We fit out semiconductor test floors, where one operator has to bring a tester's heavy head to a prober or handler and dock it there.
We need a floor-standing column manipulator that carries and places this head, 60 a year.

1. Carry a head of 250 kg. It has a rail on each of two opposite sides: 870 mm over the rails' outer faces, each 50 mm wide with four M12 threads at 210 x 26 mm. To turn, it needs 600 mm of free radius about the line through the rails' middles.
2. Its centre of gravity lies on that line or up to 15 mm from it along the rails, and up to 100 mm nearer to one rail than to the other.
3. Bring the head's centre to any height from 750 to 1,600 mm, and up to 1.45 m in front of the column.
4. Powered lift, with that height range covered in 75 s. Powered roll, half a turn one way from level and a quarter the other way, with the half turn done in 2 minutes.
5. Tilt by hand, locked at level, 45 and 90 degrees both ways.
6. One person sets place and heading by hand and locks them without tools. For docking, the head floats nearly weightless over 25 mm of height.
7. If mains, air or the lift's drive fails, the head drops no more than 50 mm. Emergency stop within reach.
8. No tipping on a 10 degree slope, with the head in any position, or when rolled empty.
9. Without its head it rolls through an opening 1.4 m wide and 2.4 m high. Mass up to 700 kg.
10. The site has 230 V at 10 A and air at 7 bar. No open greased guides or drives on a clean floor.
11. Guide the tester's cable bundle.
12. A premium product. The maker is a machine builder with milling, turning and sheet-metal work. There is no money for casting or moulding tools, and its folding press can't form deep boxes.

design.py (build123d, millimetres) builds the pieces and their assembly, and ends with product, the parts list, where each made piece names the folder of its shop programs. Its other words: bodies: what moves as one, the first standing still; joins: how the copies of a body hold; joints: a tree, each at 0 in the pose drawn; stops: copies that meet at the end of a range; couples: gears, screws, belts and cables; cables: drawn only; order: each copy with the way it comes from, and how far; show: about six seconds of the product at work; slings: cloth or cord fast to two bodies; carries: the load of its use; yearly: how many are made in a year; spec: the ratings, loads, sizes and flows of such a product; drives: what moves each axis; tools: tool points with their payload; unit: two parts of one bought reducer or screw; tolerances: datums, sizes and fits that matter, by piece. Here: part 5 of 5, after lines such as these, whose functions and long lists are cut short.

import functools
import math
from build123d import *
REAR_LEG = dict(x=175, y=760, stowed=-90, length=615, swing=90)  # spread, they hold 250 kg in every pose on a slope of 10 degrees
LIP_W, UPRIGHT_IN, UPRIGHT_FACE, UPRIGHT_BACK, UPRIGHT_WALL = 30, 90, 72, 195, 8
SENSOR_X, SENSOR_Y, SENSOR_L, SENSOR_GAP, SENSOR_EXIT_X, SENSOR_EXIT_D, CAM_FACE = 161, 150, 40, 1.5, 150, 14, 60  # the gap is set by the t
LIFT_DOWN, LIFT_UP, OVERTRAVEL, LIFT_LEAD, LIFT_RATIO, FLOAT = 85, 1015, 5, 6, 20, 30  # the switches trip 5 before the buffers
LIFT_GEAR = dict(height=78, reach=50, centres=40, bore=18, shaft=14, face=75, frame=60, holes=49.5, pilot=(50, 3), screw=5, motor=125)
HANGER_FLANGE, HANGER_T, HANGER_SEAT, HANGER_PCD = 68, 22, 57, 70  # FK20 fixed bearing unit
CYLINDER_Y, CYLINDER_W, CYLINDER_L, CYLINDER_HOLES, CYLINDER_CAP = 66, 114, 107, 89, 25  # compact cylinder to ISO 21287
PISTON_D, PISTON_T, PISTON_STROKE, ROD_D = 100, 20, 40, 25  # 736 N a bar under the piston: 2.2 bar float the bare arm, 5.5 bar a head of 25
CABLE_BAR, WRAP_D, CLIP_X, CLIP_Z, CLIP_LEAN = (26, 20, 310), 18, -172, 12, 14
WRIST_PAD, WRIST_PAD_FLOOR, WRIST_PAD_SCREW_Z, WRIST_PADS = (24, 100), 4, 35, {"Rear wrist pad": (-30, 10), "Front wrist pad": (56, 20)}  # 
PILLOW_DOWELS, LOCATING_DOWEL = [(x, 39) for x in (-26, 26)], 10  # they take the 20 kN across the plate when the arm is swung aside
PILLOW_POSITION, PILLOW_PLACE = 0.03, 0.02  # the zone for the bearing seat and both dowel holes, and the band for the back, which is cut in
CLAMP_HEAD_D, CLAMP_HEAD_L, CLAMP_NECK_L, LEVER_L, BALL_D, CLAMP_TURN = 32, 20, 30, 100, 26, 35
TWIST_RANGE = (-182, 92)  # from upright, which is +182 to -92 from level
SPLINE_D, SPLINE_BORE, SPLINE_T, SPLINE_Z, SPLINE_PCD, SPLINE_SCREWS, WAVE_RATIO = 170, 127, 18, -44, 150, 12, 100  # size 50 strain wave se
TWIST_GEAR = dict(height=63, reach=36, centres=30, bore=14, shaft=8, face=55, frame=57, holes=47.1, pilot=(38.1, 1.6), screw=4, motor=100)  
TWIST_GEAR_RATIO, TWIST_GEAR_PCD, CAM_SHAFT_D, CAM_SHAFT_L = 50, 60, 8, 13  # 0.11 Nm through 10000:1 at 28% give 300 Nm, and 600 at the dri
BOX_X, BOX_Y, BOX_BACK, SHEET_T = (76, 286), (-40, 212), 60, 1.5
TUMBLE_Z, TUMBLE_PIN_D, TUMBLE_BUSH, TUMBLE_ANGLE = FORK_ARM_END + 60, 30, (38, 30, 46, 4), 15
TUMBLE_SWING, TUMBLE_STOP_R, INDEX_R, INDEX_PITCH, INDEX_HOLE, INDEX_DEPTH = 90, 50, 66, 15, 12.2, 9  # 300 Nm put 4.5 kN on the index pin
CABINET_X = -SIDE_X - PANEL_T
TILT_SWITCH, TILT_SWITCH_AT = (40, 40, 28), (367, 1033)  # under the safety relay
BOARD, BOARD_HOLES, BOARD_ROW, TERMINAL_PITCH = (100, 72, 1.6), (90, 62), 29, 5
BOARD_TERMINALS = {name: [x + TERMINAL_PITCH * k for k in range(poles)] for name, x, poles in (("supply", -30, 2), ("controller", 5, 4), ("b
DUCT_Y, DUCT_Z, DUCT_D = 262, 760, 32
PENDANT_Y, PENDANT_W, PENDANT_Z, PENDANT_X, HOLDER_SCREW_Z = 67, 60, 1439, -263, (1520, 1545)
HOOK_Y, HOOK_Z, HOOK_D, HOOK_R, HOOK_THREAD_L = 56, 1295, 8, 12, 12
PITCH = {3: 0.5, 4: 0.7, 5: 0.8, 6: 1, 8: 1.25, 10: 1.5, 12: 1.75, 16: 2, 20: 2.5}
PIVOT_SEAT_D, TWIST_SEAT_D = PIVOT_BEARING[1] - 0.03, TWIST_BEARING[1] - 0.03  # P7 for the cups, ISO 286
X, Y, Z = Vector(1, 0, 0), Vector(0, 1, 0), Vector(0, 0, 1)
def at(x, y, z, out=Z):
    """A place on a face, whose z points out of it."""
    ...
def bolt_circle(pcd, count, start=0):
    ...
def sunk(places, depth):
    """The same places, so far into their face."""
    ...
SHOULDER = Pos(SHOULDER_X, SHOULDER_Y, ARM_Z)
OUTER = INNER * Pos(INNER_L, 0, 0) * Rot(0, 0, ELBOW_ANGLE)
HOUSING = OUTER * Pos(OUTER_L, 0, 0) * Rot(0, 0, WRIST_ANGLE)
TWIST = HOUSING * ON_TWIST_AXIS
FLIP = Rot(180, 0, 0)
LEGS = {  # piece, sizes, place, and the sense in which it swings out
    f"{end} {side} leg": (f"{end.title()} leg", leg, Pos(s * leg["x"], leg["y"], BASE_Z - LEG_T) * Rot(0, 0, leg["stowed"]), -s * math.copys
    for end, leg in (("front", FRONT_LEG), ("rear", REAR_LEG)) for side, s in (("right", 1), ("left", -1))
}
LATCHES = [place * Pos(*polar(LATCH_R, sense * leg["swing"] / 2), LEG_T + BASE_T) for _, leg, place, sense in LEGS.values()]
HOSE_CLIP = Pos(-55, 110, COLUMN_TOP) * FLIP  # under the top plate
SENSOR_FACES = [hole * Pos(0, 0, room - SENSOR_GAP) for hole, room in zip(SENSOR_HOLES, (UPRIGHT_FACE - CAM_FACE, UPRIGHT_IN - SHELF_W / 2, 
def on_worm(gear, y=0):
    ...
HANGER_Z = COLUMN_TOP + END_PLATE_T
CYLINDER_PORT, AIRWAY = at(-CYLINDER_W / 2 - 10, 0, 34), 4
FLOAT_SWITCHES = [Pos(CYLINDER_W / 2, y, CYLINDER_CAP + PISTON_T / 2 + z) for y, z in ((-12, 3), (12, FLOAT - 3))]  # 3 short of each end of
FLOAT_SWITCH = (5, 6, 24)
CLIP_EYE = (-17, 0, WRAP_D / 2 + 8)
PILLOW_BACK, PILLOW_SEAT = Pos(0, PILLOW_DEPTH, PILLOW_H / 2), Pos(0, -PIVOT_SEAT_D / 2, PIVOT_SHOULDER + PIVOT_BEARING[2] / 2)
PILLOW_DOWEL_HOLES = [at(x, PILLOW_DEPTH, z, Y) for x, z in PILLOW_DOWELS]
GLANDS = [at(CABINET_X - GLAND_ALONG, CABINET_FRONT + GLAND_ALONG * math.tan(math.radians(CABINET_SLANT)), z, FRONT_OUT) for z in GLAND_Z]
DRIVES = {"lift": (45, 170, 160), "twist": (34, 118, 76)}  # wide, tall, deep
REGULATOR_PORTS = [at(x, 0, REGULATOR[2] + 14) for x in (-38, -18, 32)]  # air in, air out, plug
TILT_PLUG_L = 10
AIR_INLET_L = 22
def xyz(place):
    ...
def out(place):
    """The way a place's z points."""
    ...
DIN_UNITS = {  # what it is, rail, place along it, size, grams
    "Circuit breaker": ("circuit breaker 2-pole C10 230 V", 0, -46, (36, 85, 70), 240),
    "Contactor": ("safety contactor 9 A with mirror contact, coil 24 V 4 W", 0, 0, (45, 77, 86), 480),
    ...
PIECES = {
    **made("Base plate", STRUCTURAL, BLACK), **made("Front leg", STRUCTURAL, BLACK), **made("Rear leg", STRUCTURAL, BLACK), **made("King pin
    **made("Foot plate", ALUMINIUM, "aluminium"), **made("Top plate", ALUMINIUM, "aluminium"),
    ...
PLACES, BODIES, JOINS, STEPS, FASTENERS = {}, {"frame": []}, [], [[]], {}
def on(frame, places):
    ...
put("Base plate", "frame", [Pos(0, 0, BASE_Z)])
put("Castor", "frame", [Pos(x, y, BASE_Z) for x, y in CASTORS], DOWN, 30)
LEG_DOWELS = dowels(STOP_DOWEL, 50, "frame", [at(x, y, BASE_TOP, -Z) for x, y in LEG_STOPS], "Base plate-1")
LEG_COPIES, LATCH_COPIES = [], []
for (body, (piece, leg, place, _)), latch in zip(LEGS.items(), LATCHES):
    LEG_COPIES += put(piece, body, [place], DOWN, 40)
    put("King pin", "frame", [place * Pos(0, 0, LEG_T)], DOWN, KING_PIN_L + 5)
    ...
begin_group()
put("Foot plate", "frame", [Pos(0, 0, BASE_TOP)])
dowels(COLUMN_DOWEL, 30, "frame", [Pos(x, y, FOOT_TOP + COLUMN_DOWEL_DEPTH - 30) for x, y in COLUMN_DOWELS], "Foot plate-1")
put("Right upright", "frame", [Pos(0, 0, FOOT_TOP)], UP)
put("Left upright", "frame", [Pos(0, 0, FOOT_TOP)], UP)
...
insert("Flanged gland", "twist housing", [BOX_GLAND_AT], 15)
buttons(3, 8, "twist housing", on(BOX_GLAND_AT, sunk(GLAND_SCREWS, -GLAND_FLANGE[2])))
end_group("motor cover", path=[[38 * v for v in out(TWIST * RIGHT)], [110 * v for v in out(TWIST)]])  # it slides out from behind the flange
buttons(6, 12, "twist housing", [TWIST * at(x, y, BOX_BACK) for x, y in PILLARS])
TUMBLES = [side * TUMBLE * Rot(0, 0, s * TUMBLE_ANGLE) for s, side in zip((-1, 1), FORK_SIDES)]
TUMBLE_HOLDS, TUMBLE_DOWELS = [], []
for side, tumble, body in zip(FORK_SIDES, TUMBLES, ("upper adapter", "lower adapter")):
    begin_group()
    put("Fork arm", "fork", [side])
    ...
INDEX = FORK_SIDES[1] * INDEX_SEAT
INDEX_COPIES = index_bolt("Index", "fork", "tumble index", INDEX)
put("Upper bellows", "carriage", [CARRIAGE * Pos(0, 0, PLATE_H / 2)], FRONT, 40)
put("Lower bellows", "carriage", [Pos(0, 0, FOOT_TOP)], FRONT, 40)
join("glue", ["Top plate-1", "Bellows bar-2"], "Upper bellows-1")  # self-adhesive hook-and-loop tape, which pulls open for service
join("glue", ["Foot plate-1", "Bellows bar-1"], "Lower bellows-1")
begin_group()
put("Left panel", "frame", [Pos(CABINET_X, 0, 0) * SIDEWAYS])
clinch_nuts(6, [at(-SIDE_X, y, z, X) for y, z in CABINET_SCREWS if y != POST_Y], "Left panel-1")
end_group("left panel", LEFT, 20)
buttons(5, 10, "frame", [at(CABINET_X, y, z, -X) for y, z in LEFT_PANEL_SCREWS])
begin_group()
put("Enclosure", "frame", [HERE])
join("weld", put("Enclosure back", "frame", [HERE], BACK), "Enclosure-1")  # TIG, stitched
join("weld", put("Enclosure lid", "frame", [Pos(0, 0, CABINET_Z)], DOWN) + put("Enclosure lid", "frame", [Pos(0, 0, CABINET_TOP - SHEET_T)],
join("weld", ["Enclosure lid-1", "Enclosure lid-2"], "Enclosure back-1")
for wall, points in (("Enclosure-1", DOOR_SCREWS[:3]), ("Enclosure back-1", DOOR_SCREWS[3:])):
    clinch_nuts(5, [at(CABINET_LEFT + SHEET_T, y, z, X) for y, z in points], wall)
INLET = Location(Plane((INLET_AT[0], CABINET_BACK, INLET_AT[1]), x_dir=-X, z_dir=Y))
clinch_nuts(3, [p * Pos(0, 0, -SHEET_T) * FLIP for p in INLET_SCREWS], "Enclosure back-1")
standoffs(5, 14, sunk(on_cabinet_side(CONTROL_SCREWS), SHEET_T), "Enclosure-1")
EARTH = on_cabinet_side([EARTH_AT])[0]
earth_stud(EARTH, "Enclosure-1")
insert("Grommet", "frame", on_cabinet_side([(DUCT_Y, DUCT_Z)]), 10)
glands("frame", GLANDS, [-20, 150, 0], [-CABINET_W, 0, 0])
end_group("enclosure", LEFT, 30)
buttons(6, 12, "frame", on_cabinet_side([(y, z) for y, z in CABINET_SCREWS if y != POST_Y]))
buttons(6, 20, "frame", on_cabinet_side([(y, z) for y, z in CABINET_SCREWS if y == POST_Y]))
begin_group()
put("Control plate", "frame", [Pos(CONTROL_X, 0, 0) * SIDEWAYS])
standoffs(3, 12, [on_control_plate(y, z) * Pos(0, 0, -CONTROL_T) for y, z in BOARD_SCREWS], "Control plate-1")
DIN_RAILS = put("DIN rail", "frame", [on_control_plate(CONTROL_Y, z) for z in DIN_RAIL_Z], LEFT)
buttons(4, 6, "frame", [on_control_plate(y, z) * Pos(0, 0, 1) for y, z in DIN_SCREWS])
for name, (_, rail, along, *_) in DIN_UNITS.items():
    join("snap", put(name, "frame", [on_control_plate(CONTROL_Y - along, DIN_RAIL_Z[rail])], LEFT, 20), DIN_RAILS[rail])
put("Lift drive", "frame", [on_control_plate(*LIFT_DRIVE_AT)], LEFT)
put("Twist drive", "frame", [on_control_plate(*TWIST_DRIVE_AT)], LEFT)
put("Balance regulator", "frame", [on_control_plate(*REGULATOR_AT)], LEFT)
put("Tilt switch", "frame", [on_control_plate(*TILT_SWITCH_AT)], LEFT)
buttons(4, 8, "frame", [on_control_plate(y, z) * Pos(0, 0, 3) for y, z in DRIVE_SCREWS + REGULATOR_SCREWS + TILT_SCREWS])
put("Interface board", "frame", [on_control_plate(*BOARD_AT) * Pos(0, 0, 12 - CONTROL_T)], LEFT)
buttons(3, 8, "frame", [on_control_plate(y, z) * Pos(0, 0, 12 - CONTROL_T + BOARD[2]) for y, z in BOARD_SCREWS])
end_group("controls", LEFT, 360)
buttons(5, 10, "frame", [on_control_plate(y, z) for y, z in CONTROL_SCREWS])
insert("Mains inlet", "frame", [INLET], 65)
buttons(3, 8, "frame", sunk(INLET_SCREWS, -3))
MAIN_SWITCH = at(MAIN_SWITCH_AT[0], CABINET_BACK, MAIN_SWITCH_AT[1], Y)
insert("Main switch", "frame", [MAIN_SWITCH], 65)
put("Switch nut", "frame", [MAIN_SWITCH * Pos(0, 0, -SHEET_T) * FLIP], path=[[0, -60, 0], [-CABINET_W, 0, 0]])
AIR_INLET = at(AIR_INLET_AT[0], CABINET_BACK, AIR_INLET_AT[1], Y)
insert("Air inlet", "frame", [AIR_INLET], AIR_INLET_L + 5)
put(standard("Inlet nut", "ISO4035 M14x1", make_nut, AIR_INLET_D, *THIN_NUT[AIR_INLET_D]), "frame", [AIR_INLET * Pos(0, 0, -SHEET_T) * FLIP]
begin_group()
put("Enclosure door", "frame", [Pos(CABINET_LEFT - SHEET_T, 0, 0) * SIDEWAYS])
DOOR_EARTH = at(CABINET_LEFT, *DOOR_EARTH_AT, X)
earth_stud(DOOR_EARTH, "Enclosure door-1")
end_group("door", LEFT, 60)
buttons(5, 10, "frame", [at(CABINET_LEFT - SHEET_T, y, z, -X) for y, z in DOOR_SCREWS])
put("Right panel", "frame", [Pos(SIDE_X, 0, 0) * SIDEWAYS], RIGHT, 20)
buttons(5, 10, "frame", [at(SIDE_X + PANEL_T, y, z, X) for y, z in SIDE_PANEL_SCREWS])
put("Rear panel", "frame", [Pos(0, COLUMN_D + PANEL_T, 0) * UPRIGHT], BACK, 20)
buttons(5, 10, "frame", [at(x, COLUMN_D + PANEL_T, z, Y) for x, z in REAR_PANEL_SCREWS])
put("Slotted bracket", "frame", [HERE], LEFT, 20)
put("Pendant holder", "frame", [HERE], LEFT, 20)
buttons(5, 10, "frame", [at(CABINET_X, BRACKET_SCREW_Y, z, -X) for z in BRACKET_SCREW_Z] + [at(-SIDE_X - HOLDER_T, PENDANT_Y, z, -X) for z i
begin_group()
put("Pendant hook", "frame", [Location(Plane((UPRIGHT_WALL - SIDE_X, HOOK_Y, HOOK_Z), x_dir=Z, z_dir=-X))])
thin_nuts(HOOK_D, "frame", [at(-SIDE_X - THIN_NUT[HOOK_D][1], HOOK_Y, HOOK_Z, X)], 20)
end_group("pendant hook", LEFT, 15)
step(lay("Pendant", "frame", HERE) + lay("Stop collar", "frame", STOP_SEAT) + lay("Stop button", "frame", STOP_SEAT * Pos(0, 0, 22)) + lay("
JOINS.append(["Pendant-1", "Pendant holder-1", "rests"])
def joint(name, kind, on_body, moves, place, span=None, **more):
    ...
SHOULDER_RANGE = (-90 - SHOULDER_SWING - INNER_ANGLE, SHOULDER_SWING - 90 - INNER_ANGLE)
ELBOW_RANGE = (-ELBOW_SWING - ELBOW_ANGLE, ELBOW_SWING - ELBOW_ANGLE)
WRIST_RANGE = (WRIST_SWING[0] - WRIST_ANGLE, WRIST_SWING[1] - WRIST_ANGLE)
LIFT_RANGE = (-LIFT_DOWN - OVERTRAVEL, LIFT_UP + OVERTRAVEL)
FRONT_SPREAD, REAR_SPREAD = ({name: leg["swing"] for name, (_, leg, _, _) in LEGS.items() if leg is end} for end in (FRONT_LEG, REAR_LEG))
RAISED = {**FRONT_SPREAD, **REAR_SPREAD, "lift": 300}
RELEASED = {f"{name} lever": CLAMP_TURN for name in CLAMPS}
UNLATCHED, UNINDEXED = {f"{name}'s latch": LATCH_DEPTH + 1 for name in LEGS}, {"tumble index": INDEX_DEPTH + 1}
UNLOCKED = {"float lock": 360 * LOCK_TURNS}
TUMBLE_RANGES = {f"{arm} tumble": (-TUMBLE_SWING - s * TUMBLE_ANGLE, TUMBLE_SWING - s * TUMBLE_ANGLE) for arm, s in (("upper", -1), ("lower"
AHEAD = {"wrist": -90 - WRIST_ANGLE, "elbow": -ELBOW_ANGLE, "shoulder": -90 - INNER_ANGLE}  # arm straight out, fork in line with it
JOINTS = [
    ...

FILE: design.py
    joint("float", "slide", "inner carriage", "carriage", FLOAT_SEAT, (-FLOAT, 0), after={**RAISED, **UNLOCKED}, holds_by=["Lock stud-1", "Lock blade-1"]),
    joint("shoulder", "hinge", "carriage", "inner link", SHOULDER, SHOULDER_RANGE, after={**RAISED, **RELEASED, "wrist": AHEAD["wrist"], "elbow": AHEAD["elbow"]}, holds_by=CLAMPS["shoulder"][0]),
    # The elbow reaches each stop with the shoulder swung to suit; in any one setting the twist unit meets the column before one of them
    joint("elbow", "hinge", "inner link", "outer link", OUTER, ELBOW_RANGE, after={**RAISED, **RELEASED, "wrist": -90, "shoulder": 10}, holds_by=CLAMPS["elbow"][0]),
    joint("wrist", "hinge", "outer link", "twist housing", HOUSING, WRIST_RANGE, after={**RAISED, **RELEASED, "elbow": AHEAD["elbow"], "shoulder": -50}, holds_by=CLAMPS["wrist"][0]),
    joint("twist", "hinge", "twist housing", "fork", TWIST, TWIST_RANGE, after={**RAISED, **RELEASED, **AHEAD}),
    # The head ties both adapters together, and their knobs and the feet turn on their threads; these are drawn fast
    *[joint(name, "hinge", "fork", name.replace("tumble", "adapter"), place, span, after={**RAISED, **RELEASED, **AHEAD, **UNINDEXED}, holds_by=holds)
      for (name, span), place, holds in zip(TUMBLE_RANGES.items(), TUMBLES, (TUMBLE_HOLDS[0], [INDEX_COPIES[1], TUMBLE_HOLDS[1][1]]))],
    joint("tumble index", "slide", "fork", "tumble index", INDEX, (0, UNINDEXED["tumble index"]), holds_by=INDEX_COPIES),
    # Levers and lock knob have no stop: their range is the turn that frees them
    *[joint(f"{name} lever", "screw", body, f"{name} lever", CLAMPS[name][1], (0, CLAMP_TURN), pitch=PITCH[10]) for name, body in (("shoulder", "carriage"), ("elbow", "inner link"), ("wrist", "twist housing"))],
    joint("float lock", "screw", "carriage", "float lock", LOCK, (0, UNLOCKED["float lock"]), pitch=PITCH[8]),
    *[joint(name, "slide", "frame", name, latch, (0, stroke), holds_by=pair) for (name, stroke), latch, pair in zip(UNLATCHED.items(), LATCHES, LATCH_COPIES)],
    *[joint(name, "hinge", "frame", name, place if sense > 0 else place * FLIP, (0, leg["swing"]), holds_by=[pin, copy], after={**UNLATCHED, **(FRONT_SPREAD if leg is REAR_LEG else {})})
      for (name, (_, leg, place, sense)), copy, (_, pin) in zip(LEGS.items(), LEG_COPIES, LATCH_COPIES)],
    joint("lift screw", "hinge", "frame", "lift screw", LIFT_AXIS),
    joint("lift rotor", "hinge", "frame", "lift rotor", LIFT_MOTOR),
    joint("input shaft", "hinge", "twist housing", "input shaft", TWIST),
    joint("twist gear", "hinge", "twist housing", "twist gear", TWIST_GEARBOX),
    joint("twist rotor", "hinge", "twist housing", "twist rotor", TWIST_GEARBOX * on_worm(TWIST_GEAR)),
]

STOPS = [
    ("lift", LIFT_RANGE[0], "Nut shelf-1", "Lift buffer-1"), ("lift", LIFT_RANGE[1], "Nut shelf-1", "Lift buffer-2"),
    ("float", 0, "Rod anchor-1", "Nut shelf-1"), ("float", -FLOAT, "Float piston-1", "Float cylinder-1"),
    ("shoulder", SHOULDER_RANGE[1], "Inner link-1", "Swing buffer-1"), ("shoulder", SHOULDER_RANGE[0], "Inner link-1", "Swing buffer-2"),
    ("elbow", ELBOW_RANGE[0], "Outer link-1", "Elbow buffer-1"), ("elbow", ELBOW_RANGE[1], "Outer link-1", "Elbow buffer-2"),
    *[("wrist", end, "Outer link-1", f"{pad}-1") for end, pad in zip(WRIST_RANGE, WRIST_PADS)],
    *[(name, end, adapter, dowel) for (name, span), (_, adapter), dowel in zip(TUMBLE_RANGES.items(), TUMBLE_HOLDS, TUMBLE_DOWELS) for end in span],
    *[("twist", end, TWIST_DOWEL, "Twist housing-1") for end in TWIST_RANGE],
    *[(name, end, copy, dowel) for (name, (_, leg, _, _)), copy, dowel in zip(LEGS.items(), LEG_COPIES, LEG_DOWELS) for end in (0, leg["swing"])],
]


# ================================================================ Cables

def spot(body, place, sense=1):
    """A point of a cable, which runs there along the place's z or against it."""
    return [body, xyz(place), [sense * v for v in out(place)]]


def run(body, x, y, z, *way):
    return spot(body, at(x, y, z, Vector(*way)))


def cable(d, finish, *points):
    return [{"d": d, "finish": finish, "through": list(points)}]


def terminal(name, row, k):
    """The k-th terminal of a rail unit's upper (1) or lower (-1) row."""
    width, height, depth = DIN_UNITS[name][3]
    return PLACES[name][0] * Pos(7.5 * (k - (width // 7.5 - 1) / 2), row * (height / 2 - 7), depth - 19)


def plug(name, row, k):
    """The k-th pole of a drive's upper or lower plug."""
    width, _, depth = DRIVES[name]
    return PLACES[f"{name.title()} drive"][0] * Pos(8 - width / 2, row * (13 + 7.5 * k), depth + 12)


def pad(x, y):
    return PLACES["Interface board"][0] * Pos(x, y, BOARD[2])


def lead(d, finish, start, end, lane=0):
    """A lead between two terminals, in an arch behind the door."""
    a, b, x = start.position, end.position, WIRE_LANE_X - 5 * lane
    along = Vector(0, b.Y - a.Y, b.Z - a.Z)
    shoulder = along.normalized() * min(40, along.length / 2)
    crest = [a + shoulder, b - shoulder] if along.length > 100 else [a + along / 2]
    ends = [[spot("frame", place * Pos(0, 0, max(0, place.position.X - x - 40)), sense)] if out(place)[0] < -0.9 else [] for place, sense in ((start, 1), (end, -1))]
    return cable(d, finish, spot("frame", start), *ends[0], *[run("frame", x, p.Y, p.Z, *along) for p in crest], *ends[1], spot("frame", end, -1))


def pair(colours, starts, ends, lane):
    return [wire for colour, start, end in zip(colours, starts, ends) for wire in lead(3, colour, start, end, lane)]


def poles(find, name, row, first):
    return [find(name, row, first + k) for k in (0, 1)]


def through_gland(body, place, sense):
    return [spot(body, place * Pos(0, 0, z), sense) for z in (-14, 30)][::sense]


def into_column(start, k, *onward):
    """From a terminal down the enclosure and through the grommet, as the k-th of eight cables."""
    y, z = [v + off for v, off in zip((DUCT_Y, DUCT_Z), [*bolt_circle(18, 7), (0, 0)][k])]
    here = start.position
    drop = [run("frame", WIRE_LANE_X - 45, y + 80, z + 160, 0, 0, -1)] if here.Z > z + 400 else []
    return [spot("frame", start), spot("frame", start * Pos(0, 0, here.X - WIRE_LANE_X + 10)), run("frame", WIRE_LANE_X - 45, here.Y - 10, here.Z - 50, 0, 0, -1), *drop,
            run("frame", WIRE_LANE_X + 60, y + 40, z + 10, 1, -0.5, -0.3), run("frame", CABINET_X - 25, y, z, 1, 0, 0), run("frame", CABINET_X + 25, y, z, 1, 0, 0), *onward]


def to_limit_switch(face):
    z = face.position.Z
    return [run("frame", SENSOR_EXIT_X - 60, DUCT_Y, z + math.copysign(60, DUCT_Z - z), 1, 0, math.copysign(1, z - DUCT_Z)), run("frame", SENSOR_EXIT_X, UPRIGHT_BACK + 20, z, 0, -1, 0),
            run("frame", SENSOR_EXIT_X, UPRIGHT_BACK - 20, z, 0, -1, 0), spot("frame", face * Pos(0, 0, -SENSOR_L))]


def to_float(side):
    """Up the column, through the clip under the top plate, and down to the cylinder: a spiral that follows the lift, drawn straight."""
    x, y, z = xyz(HOSE_CLIP * Pos(CLIP_EYE[0] + side, 0, CLIP_EYE[2]))
    return [run("frame", x, DUCT_Y, DUCT_Z + 150, 0, 0, 1), run("frame", x, DUCT_Y, z - 150, 0, 0, 1), run("frame", x, y + 20, z, 0, -1, 0), run("frame", x, y - 10, z, 0, -1, 0), run("frame", x, CYLINDER_Y, z - 60, 0, 0, -1)]


def motor_socket(gear):
    return at(-gear["frame"] / 2 - 14, 0, gear["motor"] - 38, -X)


WIRE_LANE_X, MAINS, LOW, EARTH_WIRE, GREY_CABLE = -430, ("brown plastic", "blue plastic"), ("red plastic", "dark blue plastic"), "green plastic", "#6d7178 rubber"
INLET_TABS = [INLET * at(x, y, -55, -Z) for x, y in ((-7, -12), (7, -12), (0, 12))]
SWITCH_TABS = [[MAIN_SWITCH * at(x, y, -58, -Z) for x, y in ((-4, z), (4, z))] for z in (-4, 4)]
EARTH_LUG, DOOR_LUG = sunk([EARTH, DOOR_EARTH], SHEET_T - 16)  # the leads' rings are left out
AIR_IN, AIR_OUT, REGULATOR_PLUG = on(PLACES["Balance regulator"][0], REGULATOR_PORTS)
TILT_PLUG = PLACES["Tilt switch"][0] * Pos(0, 0, TILT_SWITCH[2] + TILT_PLUG_L)
FLOAT_LEADS = [FLOAT_SEAT * switch * Pos(FLOAT_SWITCH[0] / 2, 0, FLOAT_SWITCH[2] / 2) for switch in FLOAT_SWITCHES]
FLOAT_BOW_R = (FLOAT_LEADS[1].position.Y - FLOAT_LEADS[0].position.Y) / 2  # the lower switch's lead turns over to the upper one in a half circle
FLOAT_BOW = [FLOAT_LEADS[1] * at(0, -k * FLOAT_BOW_R, rise, way) for k, rise, way in ((2, 0, Z), (1, FLOAT_BOW_R, Y))]
TWIST_MOTOR = TWIST_GEARBOX * on_worm(TWIST_GEAR, TWIST_GEAR["face"])
WRAPPED = [  # it hangs free from the clip to the motor box, with 250 to spare at full reach; its points follow the nearest link
    run("frame", -214, -50, 1295, 0, 0, -1), run("frame", -209, -50, 950, 0, 0, -1), *[spot("carriage", CLIP * at(CLIP_EYE[0], y, CLIP_EYE[2], -Y)) for y in (12, -12)],
    run("carriage", -155, -90, 582, 0.4, -0.5, -1), run("inner link", -51, -210, 430, 0.8, -0.9, -1), run("inner link", 48, -320, 334, 1, -1, -0.5), run("outer link", 139, -400, 321, 1, -0.8, 0.3),
]
SLACK_LOOP = [run("outer link", *point) for point in ((212, -420, 365, 0.7, -0.2, 1), (195, -430, 420, -1, -0.2, 0), (160, -448, 385, 0, -0.3, -1), (205, -465, 358, 1, -0.2, 0.4))]

# Supply rails, and what hangs on them:
#   230 V 10 A: inlet with fuses and filter, main switch, breaker; from there the power supply, and through the contactor the lift drive (2.8 A, 8 A peak).
#   24 V 10 A from the power supply: logic controller with the balance regulator (0.2 A), safety relay with the tilt switch, and through branch breaker (4 A) and contactor the twist drive (2 A, 4 A peak) and the interface board (its own fuse, 1.1 A).
#   Earth: inlet to the stud; stud to the door and to the terminals, which earth the control plate; from there to power supply, lift drive and motor, and the column's foot plate.
#   Lift motor: lift drive, by the power cable. Its encoder: lift drive, by the encoder cable. Its brake (0.3 A): the board's relay, by the brake lead and the power cable.
#   Twist motor with brake and Hall sensors: twist drive, by the arm cable, which also brings the cam switch's contacts: two for the drive's limit inputs, and "level" for the logic controller.
#   Lift limit switches: the board's terminals, each by its own cable, and from there the logic controller. The switch at the parked height and the two float switches: logic controller.
#   Pendant keys (lift, twist, balance, fast and reset): logic controller, by the pendant cable. Stop and enabling buttons: straight to both channels of the safety relay. The tilt switch's two contacts lie in the stop's channels.
#   The relay drops the contactor, and so both drives and brakes, and opens both drives' safe torque off; it resets only if the contactor's mirror contact has closed.
#   Air at 7 bar: inlet with check valve, balance regulator (it sets up to 6 bar), hose, throttle, the room under the float's piston.
CABLES = [
    *pair(MAINS, INLET_TABS, SWITCH_TABS[1], 0),
    *pair(MAINS, SWITCH_TABS[0], poles(terminal, "Circuit breaker", 1, 1), 1),
    *pair(MAINS, poles(terminal, "Circuit breaker", -1, 0), poles(terminal, "Power supply", 1, 0), 2),
    *pair(MAINS, poles(terminal, "Circuit breaker", -1, 2), poles(terminal, "Contactor", 1, 0), 3),
    *pair(MAINS, poles(terminal, "Contactor", -1, 0), poles(plug, "lift", 1, 6), 4),
    *lead(3, EARTH_WIRE, INLET_TABS[2], EARTH_LUG, 5), *lead(3, EARTH_WIRE, EARTH_LUG, terminal("Terminals", 1, 4), 6),
    *lead(3, EARTH_WIRE, terminal("Terminals", -1, 4), terminal("Power supply", 1, 2), 7), *lead(3, EARTH_WIRE, terminal("Terminals", -1, 3), plug("lift", 1, 5), 8),
    *cable(3, EARTH_WIRE, spot("frame", EARTH_LUG), run("frame", -290, 300, 1800, -0.3, 0, -1), run("frame", -390, 318, 1600, -1, 0.1, 0), run("frame", -495, 340, 1730, 0, 0, 1), spot("frame", DOOR_LUG, -1)),
    *cable(3, EARTH_WIRE, *into_column(terminal("Terminals", -1, 2), 4, run("frame", -140, 280, 600, 0, 0.1, -1), spot("frame", BOND * Pos(0, 0, 8.3), -1))),
    *pair(LOW, poles(terminal, "Power supply", -1, 0), poles(terminal, "Logic controller", 1, 0), 0),
    *pair(LOW, poles(terminal, "Power supply", -1, 2), poles(terminal, "Safety relay", 1, 0), 1),
    *pair(LOW, poles(terminal, "Contactor", -1, 2), [pad(x, BOARD_ROW) for x in BOARD_TERMINALS["supply"]], 2),
    *lead(3, LOW[0], terminal("Power supply", -1, 6), terminal("Branch breaker", -1, 0), 4),
    *pair(LOW, [terminal("Branch breaker", 1, 0), terminal("Power supply", -1, 7)], poles(terminal, "Contactor", 1, 2), 5),
    *pair(LOW, poles(terminal, "Contactor", -1, 2), poles(plug, "twist", 1, 3), 6),
    *pair(LOW, poles(terminal, "Safety relay", -1, 0), poles(terminal, "Contactor", -1, 4), 9),
    *pair(LOW, poles(terminal, "Safety relay", 1, 4), poles(terminal, "Contactor", 1, 4), 12),
    *lead(5, "yellow plastic", terminal("Safety relay", -1, 4), plug("lift", -1, 8), 7), *lead(5, "yellow plastic", terminal("Safety relay", -1, 5), plug("twist", -1, 4), 8),
    *lead(4, GREY_CABLE, terminal("Logic controller", 1, 7), REGULATOR_PLUG, 2),
    *lead(4, GREY_CABLE, terminal("Safety relay", -1, 3), TILT_PLUG),
    *cable(6, "light blue plastic", spot("frame", AIR_INLET * Pos(0, 0, -AIR_INLET_L), -1), spot("frame", AIR_IN, -1)),
    *cable(6, "light blue plastic", *into_column(AIR_OUT, 2, *to_float(-3), spot("inner carriage", FLOAT_SEAT * CYLINDER_PORT, -1))),
    *cable(4, "black rubber", *into_column(terminal("Logic controller", -1, 3), 1, *to_float(3), *[spot("inner carriage", FLOAT_SEAT * p) for p in (at(-CYLINDER_W / 2, 0, CYLINDER_L + 100, -Z), at(0, 0, CYLINDER_L + 40, X))],
           spot("inner carriage", FLOAT_LEADS[1], -1))),
    *cable(3, "black rubber", *[spot("inner carriage", p) for p in (FLOAT_LEADS[0], *FLOAT_BOW)], spot("inner carriage", FLOAT_LEADS[1], -1)),
    *lead(5, GREY_CABLE, terminal("Logic controller", 1, 9), plug("lift", 1, 1), 10), *lead(5, GREY_CABLE, terminal("Logic controller", 1, 4), plug("twist", 1, 0), 10),
    *lead(5, GREY_CABLE, terminal("Logic controller", -1, 5), pad(BOARD_TERMINALS["controller"][1], BOARD_ROW), 3),
    *lead(4, GREY_CABLE, terminal("Logic controller", -1, 1), terminal("Safety relay", -1, 2), 4),
    *pair(LOW, [pad(x, -BOARD_ROW) for x in BOARD_TERMINALS["brake"]], poles(plug, "lift", -1, 6), 11),
    *cable(8, "orange rubber", *into_column(plug("lift", -1, 4), 7, run("frame", -110, 300, 500, 0, 0, -1), spot("frame", LIFT_MOTOR * motor_socket(LIFT_GEAR), -1))),
    *cable(6, GREY_CABLE, *into_column(plug("lift", -1, 1), 3, run("frame", -40, 400, 450, 0.2, 0.2, -1), spot("frame", LIFT_MOTOR * Pos(0, 0, LIFT_GEAR["motor"]), -1))),
    *[wire for start, k, face in zip([*(pad(BOARD_TERMINALS[name][1], -BOARD_ROW) for name in ("low switch", "high switch")), terminal("Logic controller", -1, 7)], (5, 0, 6), SENSOR_FACES)
      for wire in cable(4, "black rubber", *into_column(start, k, *to_limit_switch(face)))],
    *cable(7, "#3a3d43 rubber", run("frame", -235, PENDANT_Y, PENDANT_Z + 9, 1, 0, -1), run("frame", -218, 52, 1395, 0, -0.3, -1), run("frame", -226, 34, 1260, -0.1, 0, -1), run("frame", -240, 58, 1150, -0.1, 1, 0),
           run("frame", -252, 82, 1230, -0.1, 0, 1), run("frame", -262, HOOK_Y, HOOK_Z + 8, -0.1, -1, 0), run("frame", -264, 31, 1250, 0.1, 0, -1), run("frame", -250, 62, 1138, 0.1, 1, 0),
           run("frame", -228, 96, 1260, 0, 0, 1), *through_gland("frame", GLANDS[1], -1), run("frame", -330, 310, 1290, -1, 0.3, -1), run("frame", -370, 400, 1050, 0.1, 1, 0), spot("frame", terminal("Logic controller", -1, 9), -1)),
    *lead(4, GREY_CABLE, terminal("Logic controller", -1, 9), terminal("Safety relay", 1, 2), 6),  # the cores of stop and enabling buttons run on, uncut, from the end of the pendant cable's sheath
    *cable(8, GREY_CABLE, spot("frame", plug("twist", -1, 2)), run("frame", -360, 450, 1300, -0.3, -1, -0.4), run("frame", -300, 315, 1300, 1, -0.5, 0.3), *through_gland("frame", GLANDS[0], 1),
           run("frame", -288, 60, 1370, -0.1, -1, 0), run("frame", -270, -40, 1365, 0.8, -0.7, -0.2), *WRAPPED, *SLACK_LOOP, run("twist housing", 275, -480, 425, 1, -0.2, 0.9),
           run("twist housing", 370, -492, 525, 1, 0, 0.9), *through_gland("twist housing", BOX_GLAND_AT, -1), spot("twist housing", TWIST_MOTOR * motor_socket(TWIST_GEAR), -1)),
    *cable(WRAP_D, "black plastic", *WRAPPED),  # spiral wrap over the arm cable
    *cable(4, GREY_CABLE, spot("twist housing", TWIST_GEARBOX * at(0, 23, TWIST_GEAR["height"] + 19, Y)), spot("twist housing", TWIST_MOTOR * at(-TWIST_GEAR["frame"] / 2 - 8, -9, TWIST_GEAR["motor"] - 38, Y))),
]

product = {
    "name": "Test head manipulator",
    "yearly": 60,

    "pieces": PIECES,
    "bodies": BODIES,
    "joins": JOINS,
    "joints": JOINTS,
    "stops": [{"joint": name, "at": end, "between": pair} for name, end, *pair in STOPS],
    "couples": [
        {"follows": "lift screw", "drive": "lift", "ratio": -360 / LIFT_LEAD, "between": ["Lift screw-1", "Lift nut-1"], "unit": True},
        {"follows": "lift rotor", "drive": "lift screw", "ratio": LIFT_RATIO, "between": ["Lift worm-1", "Lift worm wheel-1"], "unit": True},
        {"follows": "input shaft", "drive": "twist", "ratio": -WAVE_RATIO, "between": ["Wave generator-1", "Flexspline-1"], "unit": True},
        {"follows": "twist gear", "drive": "input shaft", "between": ["Small pulley-1", "Large pulley-1"], "belt": "Belt-1"},
        {"follows": "twist rotor", "drive": "twist gear", "ratio": TWIST_GEAR_RATIO, "between": ["Twist worm-1", "Twist worm wheel-1"], "unit": True},
    ],
    "drives": [
        {"joint": "lift", "by": ["Lift motor-1", "Lift rotor-1"], "rated": 6000, "peak": 12000, "speed": 13.3, "brake": True},
        {"joint": "float", "by": ["Float cylinder-1", "Float piston-1"], "rated": 4400, "peak": 4400, "speed": 30},
        {"joint": "twist", "by": ["Twist motor-1", "Twist rotor-1"], "rated": 300, "peak": 600, "speed": 1.8, "brake": True},
    ],
    "slings": [["Upper bellows-1", "frame", "carriage"], ["Lower bellows-1", "frame", "carriage"]],
    "tools": [{"on": "Head adapter-2", "at": xyz(TWIST * Pos(0, 0, TUMBLE_Z)), "payload_kg": 250}],  # the head hangs between both adapters
    "carries": [{"on": ["Head adapter-1", "Head adapter-2"], "newtons": 2450}],
    "tolerances": {
        # The pillow blocks' dowel holes are reamed from their bearing seats, so that both seats and the collar stand on one axis
        "Pillow block": {"general": "ISO 2768-mK", "datums": [xyz(PILLOW_BACK), xyz(PILLOW_SEAT)],
                         "features": [{"at": xyz(PILLOW_SEAT), "d": PIVOT_SEAT_D, "size": "H7", "position": PILLOW_POSITION}, {"at": xyz(PILLOW_BACK), "place": PILLOW_PLACE},
                                      *[{"at": xyz(hole), "d": LOCATING_DOWEL, "size": "H7", "position": PILLOW_POSITION} for hole in sunk(PILLOW_DOWEL_HOLES, LOCATING_DOWEL)]]},
        # These are set in line and screwed together before their dowel holes are reamed through; the holes in which a dowel slides are then opened to H7.
        # The uprights are set parallel, the fork by a mandrel through both tumble bores, the pillow blocks by one through both seats, and each collar is clamped on its pin.
        "together": [*[[plate, f"{side} upright"] for plate in ("Foot plate", "Top plate") for side in ("Right", "Left")],
                     ["Cheek", "Fork arm"], ["Cheek", "Fork beam"], ["Cheek", "Beam end"], ["Fork beam", "Beam end"], ["Pillow block", "Carriage plate"],
                     *[["Clamp collar", lug] for lug in ("Pillow block", "Inner link", "Twist housing")]],
    },
    "cables": CABLES,
    "order": STEPS[0],
    "show": [
        {"move": {**UNLATCHED, **RELEASED}, "seconds": 0.2},
        {"move": {**FRONT_SPREAD, "lift": 200}, "seconds": 0.7},
        {"move": RAISED, "seconds": 0.5},
        {"move": {**dict.fromkeys(UNLATCHED, 0), **UNINDEXED, "wrist": -90, "elbow": -30}, "seconds": 0.9},
        {"move": {"shoulder": 45, "elbow": -135, "wrist": -95, "lift": 600}, "seconds": 1.1},
        {"move": {"twist": -90, "lift": 900, "upper tumble": TUMBLE_ANGLE, "lower tumble": -TUMBLE_ANGLE}, "seconds": 1.1},
        {"move": {"shoulder": 0, "elbow": -60, "wrist": -113, "upper tumble": TUMBLE_ANGLE + TUMBLE_SWING, "lower tumble": -TUMBLE_ANGLE - TUMBLE_SWING}, "seconds": 0.9},
        {"move": {"lift": 400, "tumble index": 0, **UNLOCKED}, "seconds": 0.9},
        {"move": {"float": -20}, "seconds": 0.3},
    ],
    "spec": {
        "grams": 530000,
        "volts": 230, "watts": 580, "size": [None, None, HANGER_Z + HANGER_T + 13],
        "flows": [{"of": "air", "bar": 6, "in": xyz(FLOAT_SEAT * CYLINDER_PORT * Pos(0, 0, -6)), "out": xyz(FLOAT_SEAT * Pos(10 - PISTON_D / 2, 0, CYLINDER_CAP + 5)), "bore": 3}],  # from the hose's end into the room under the piston
    },
}
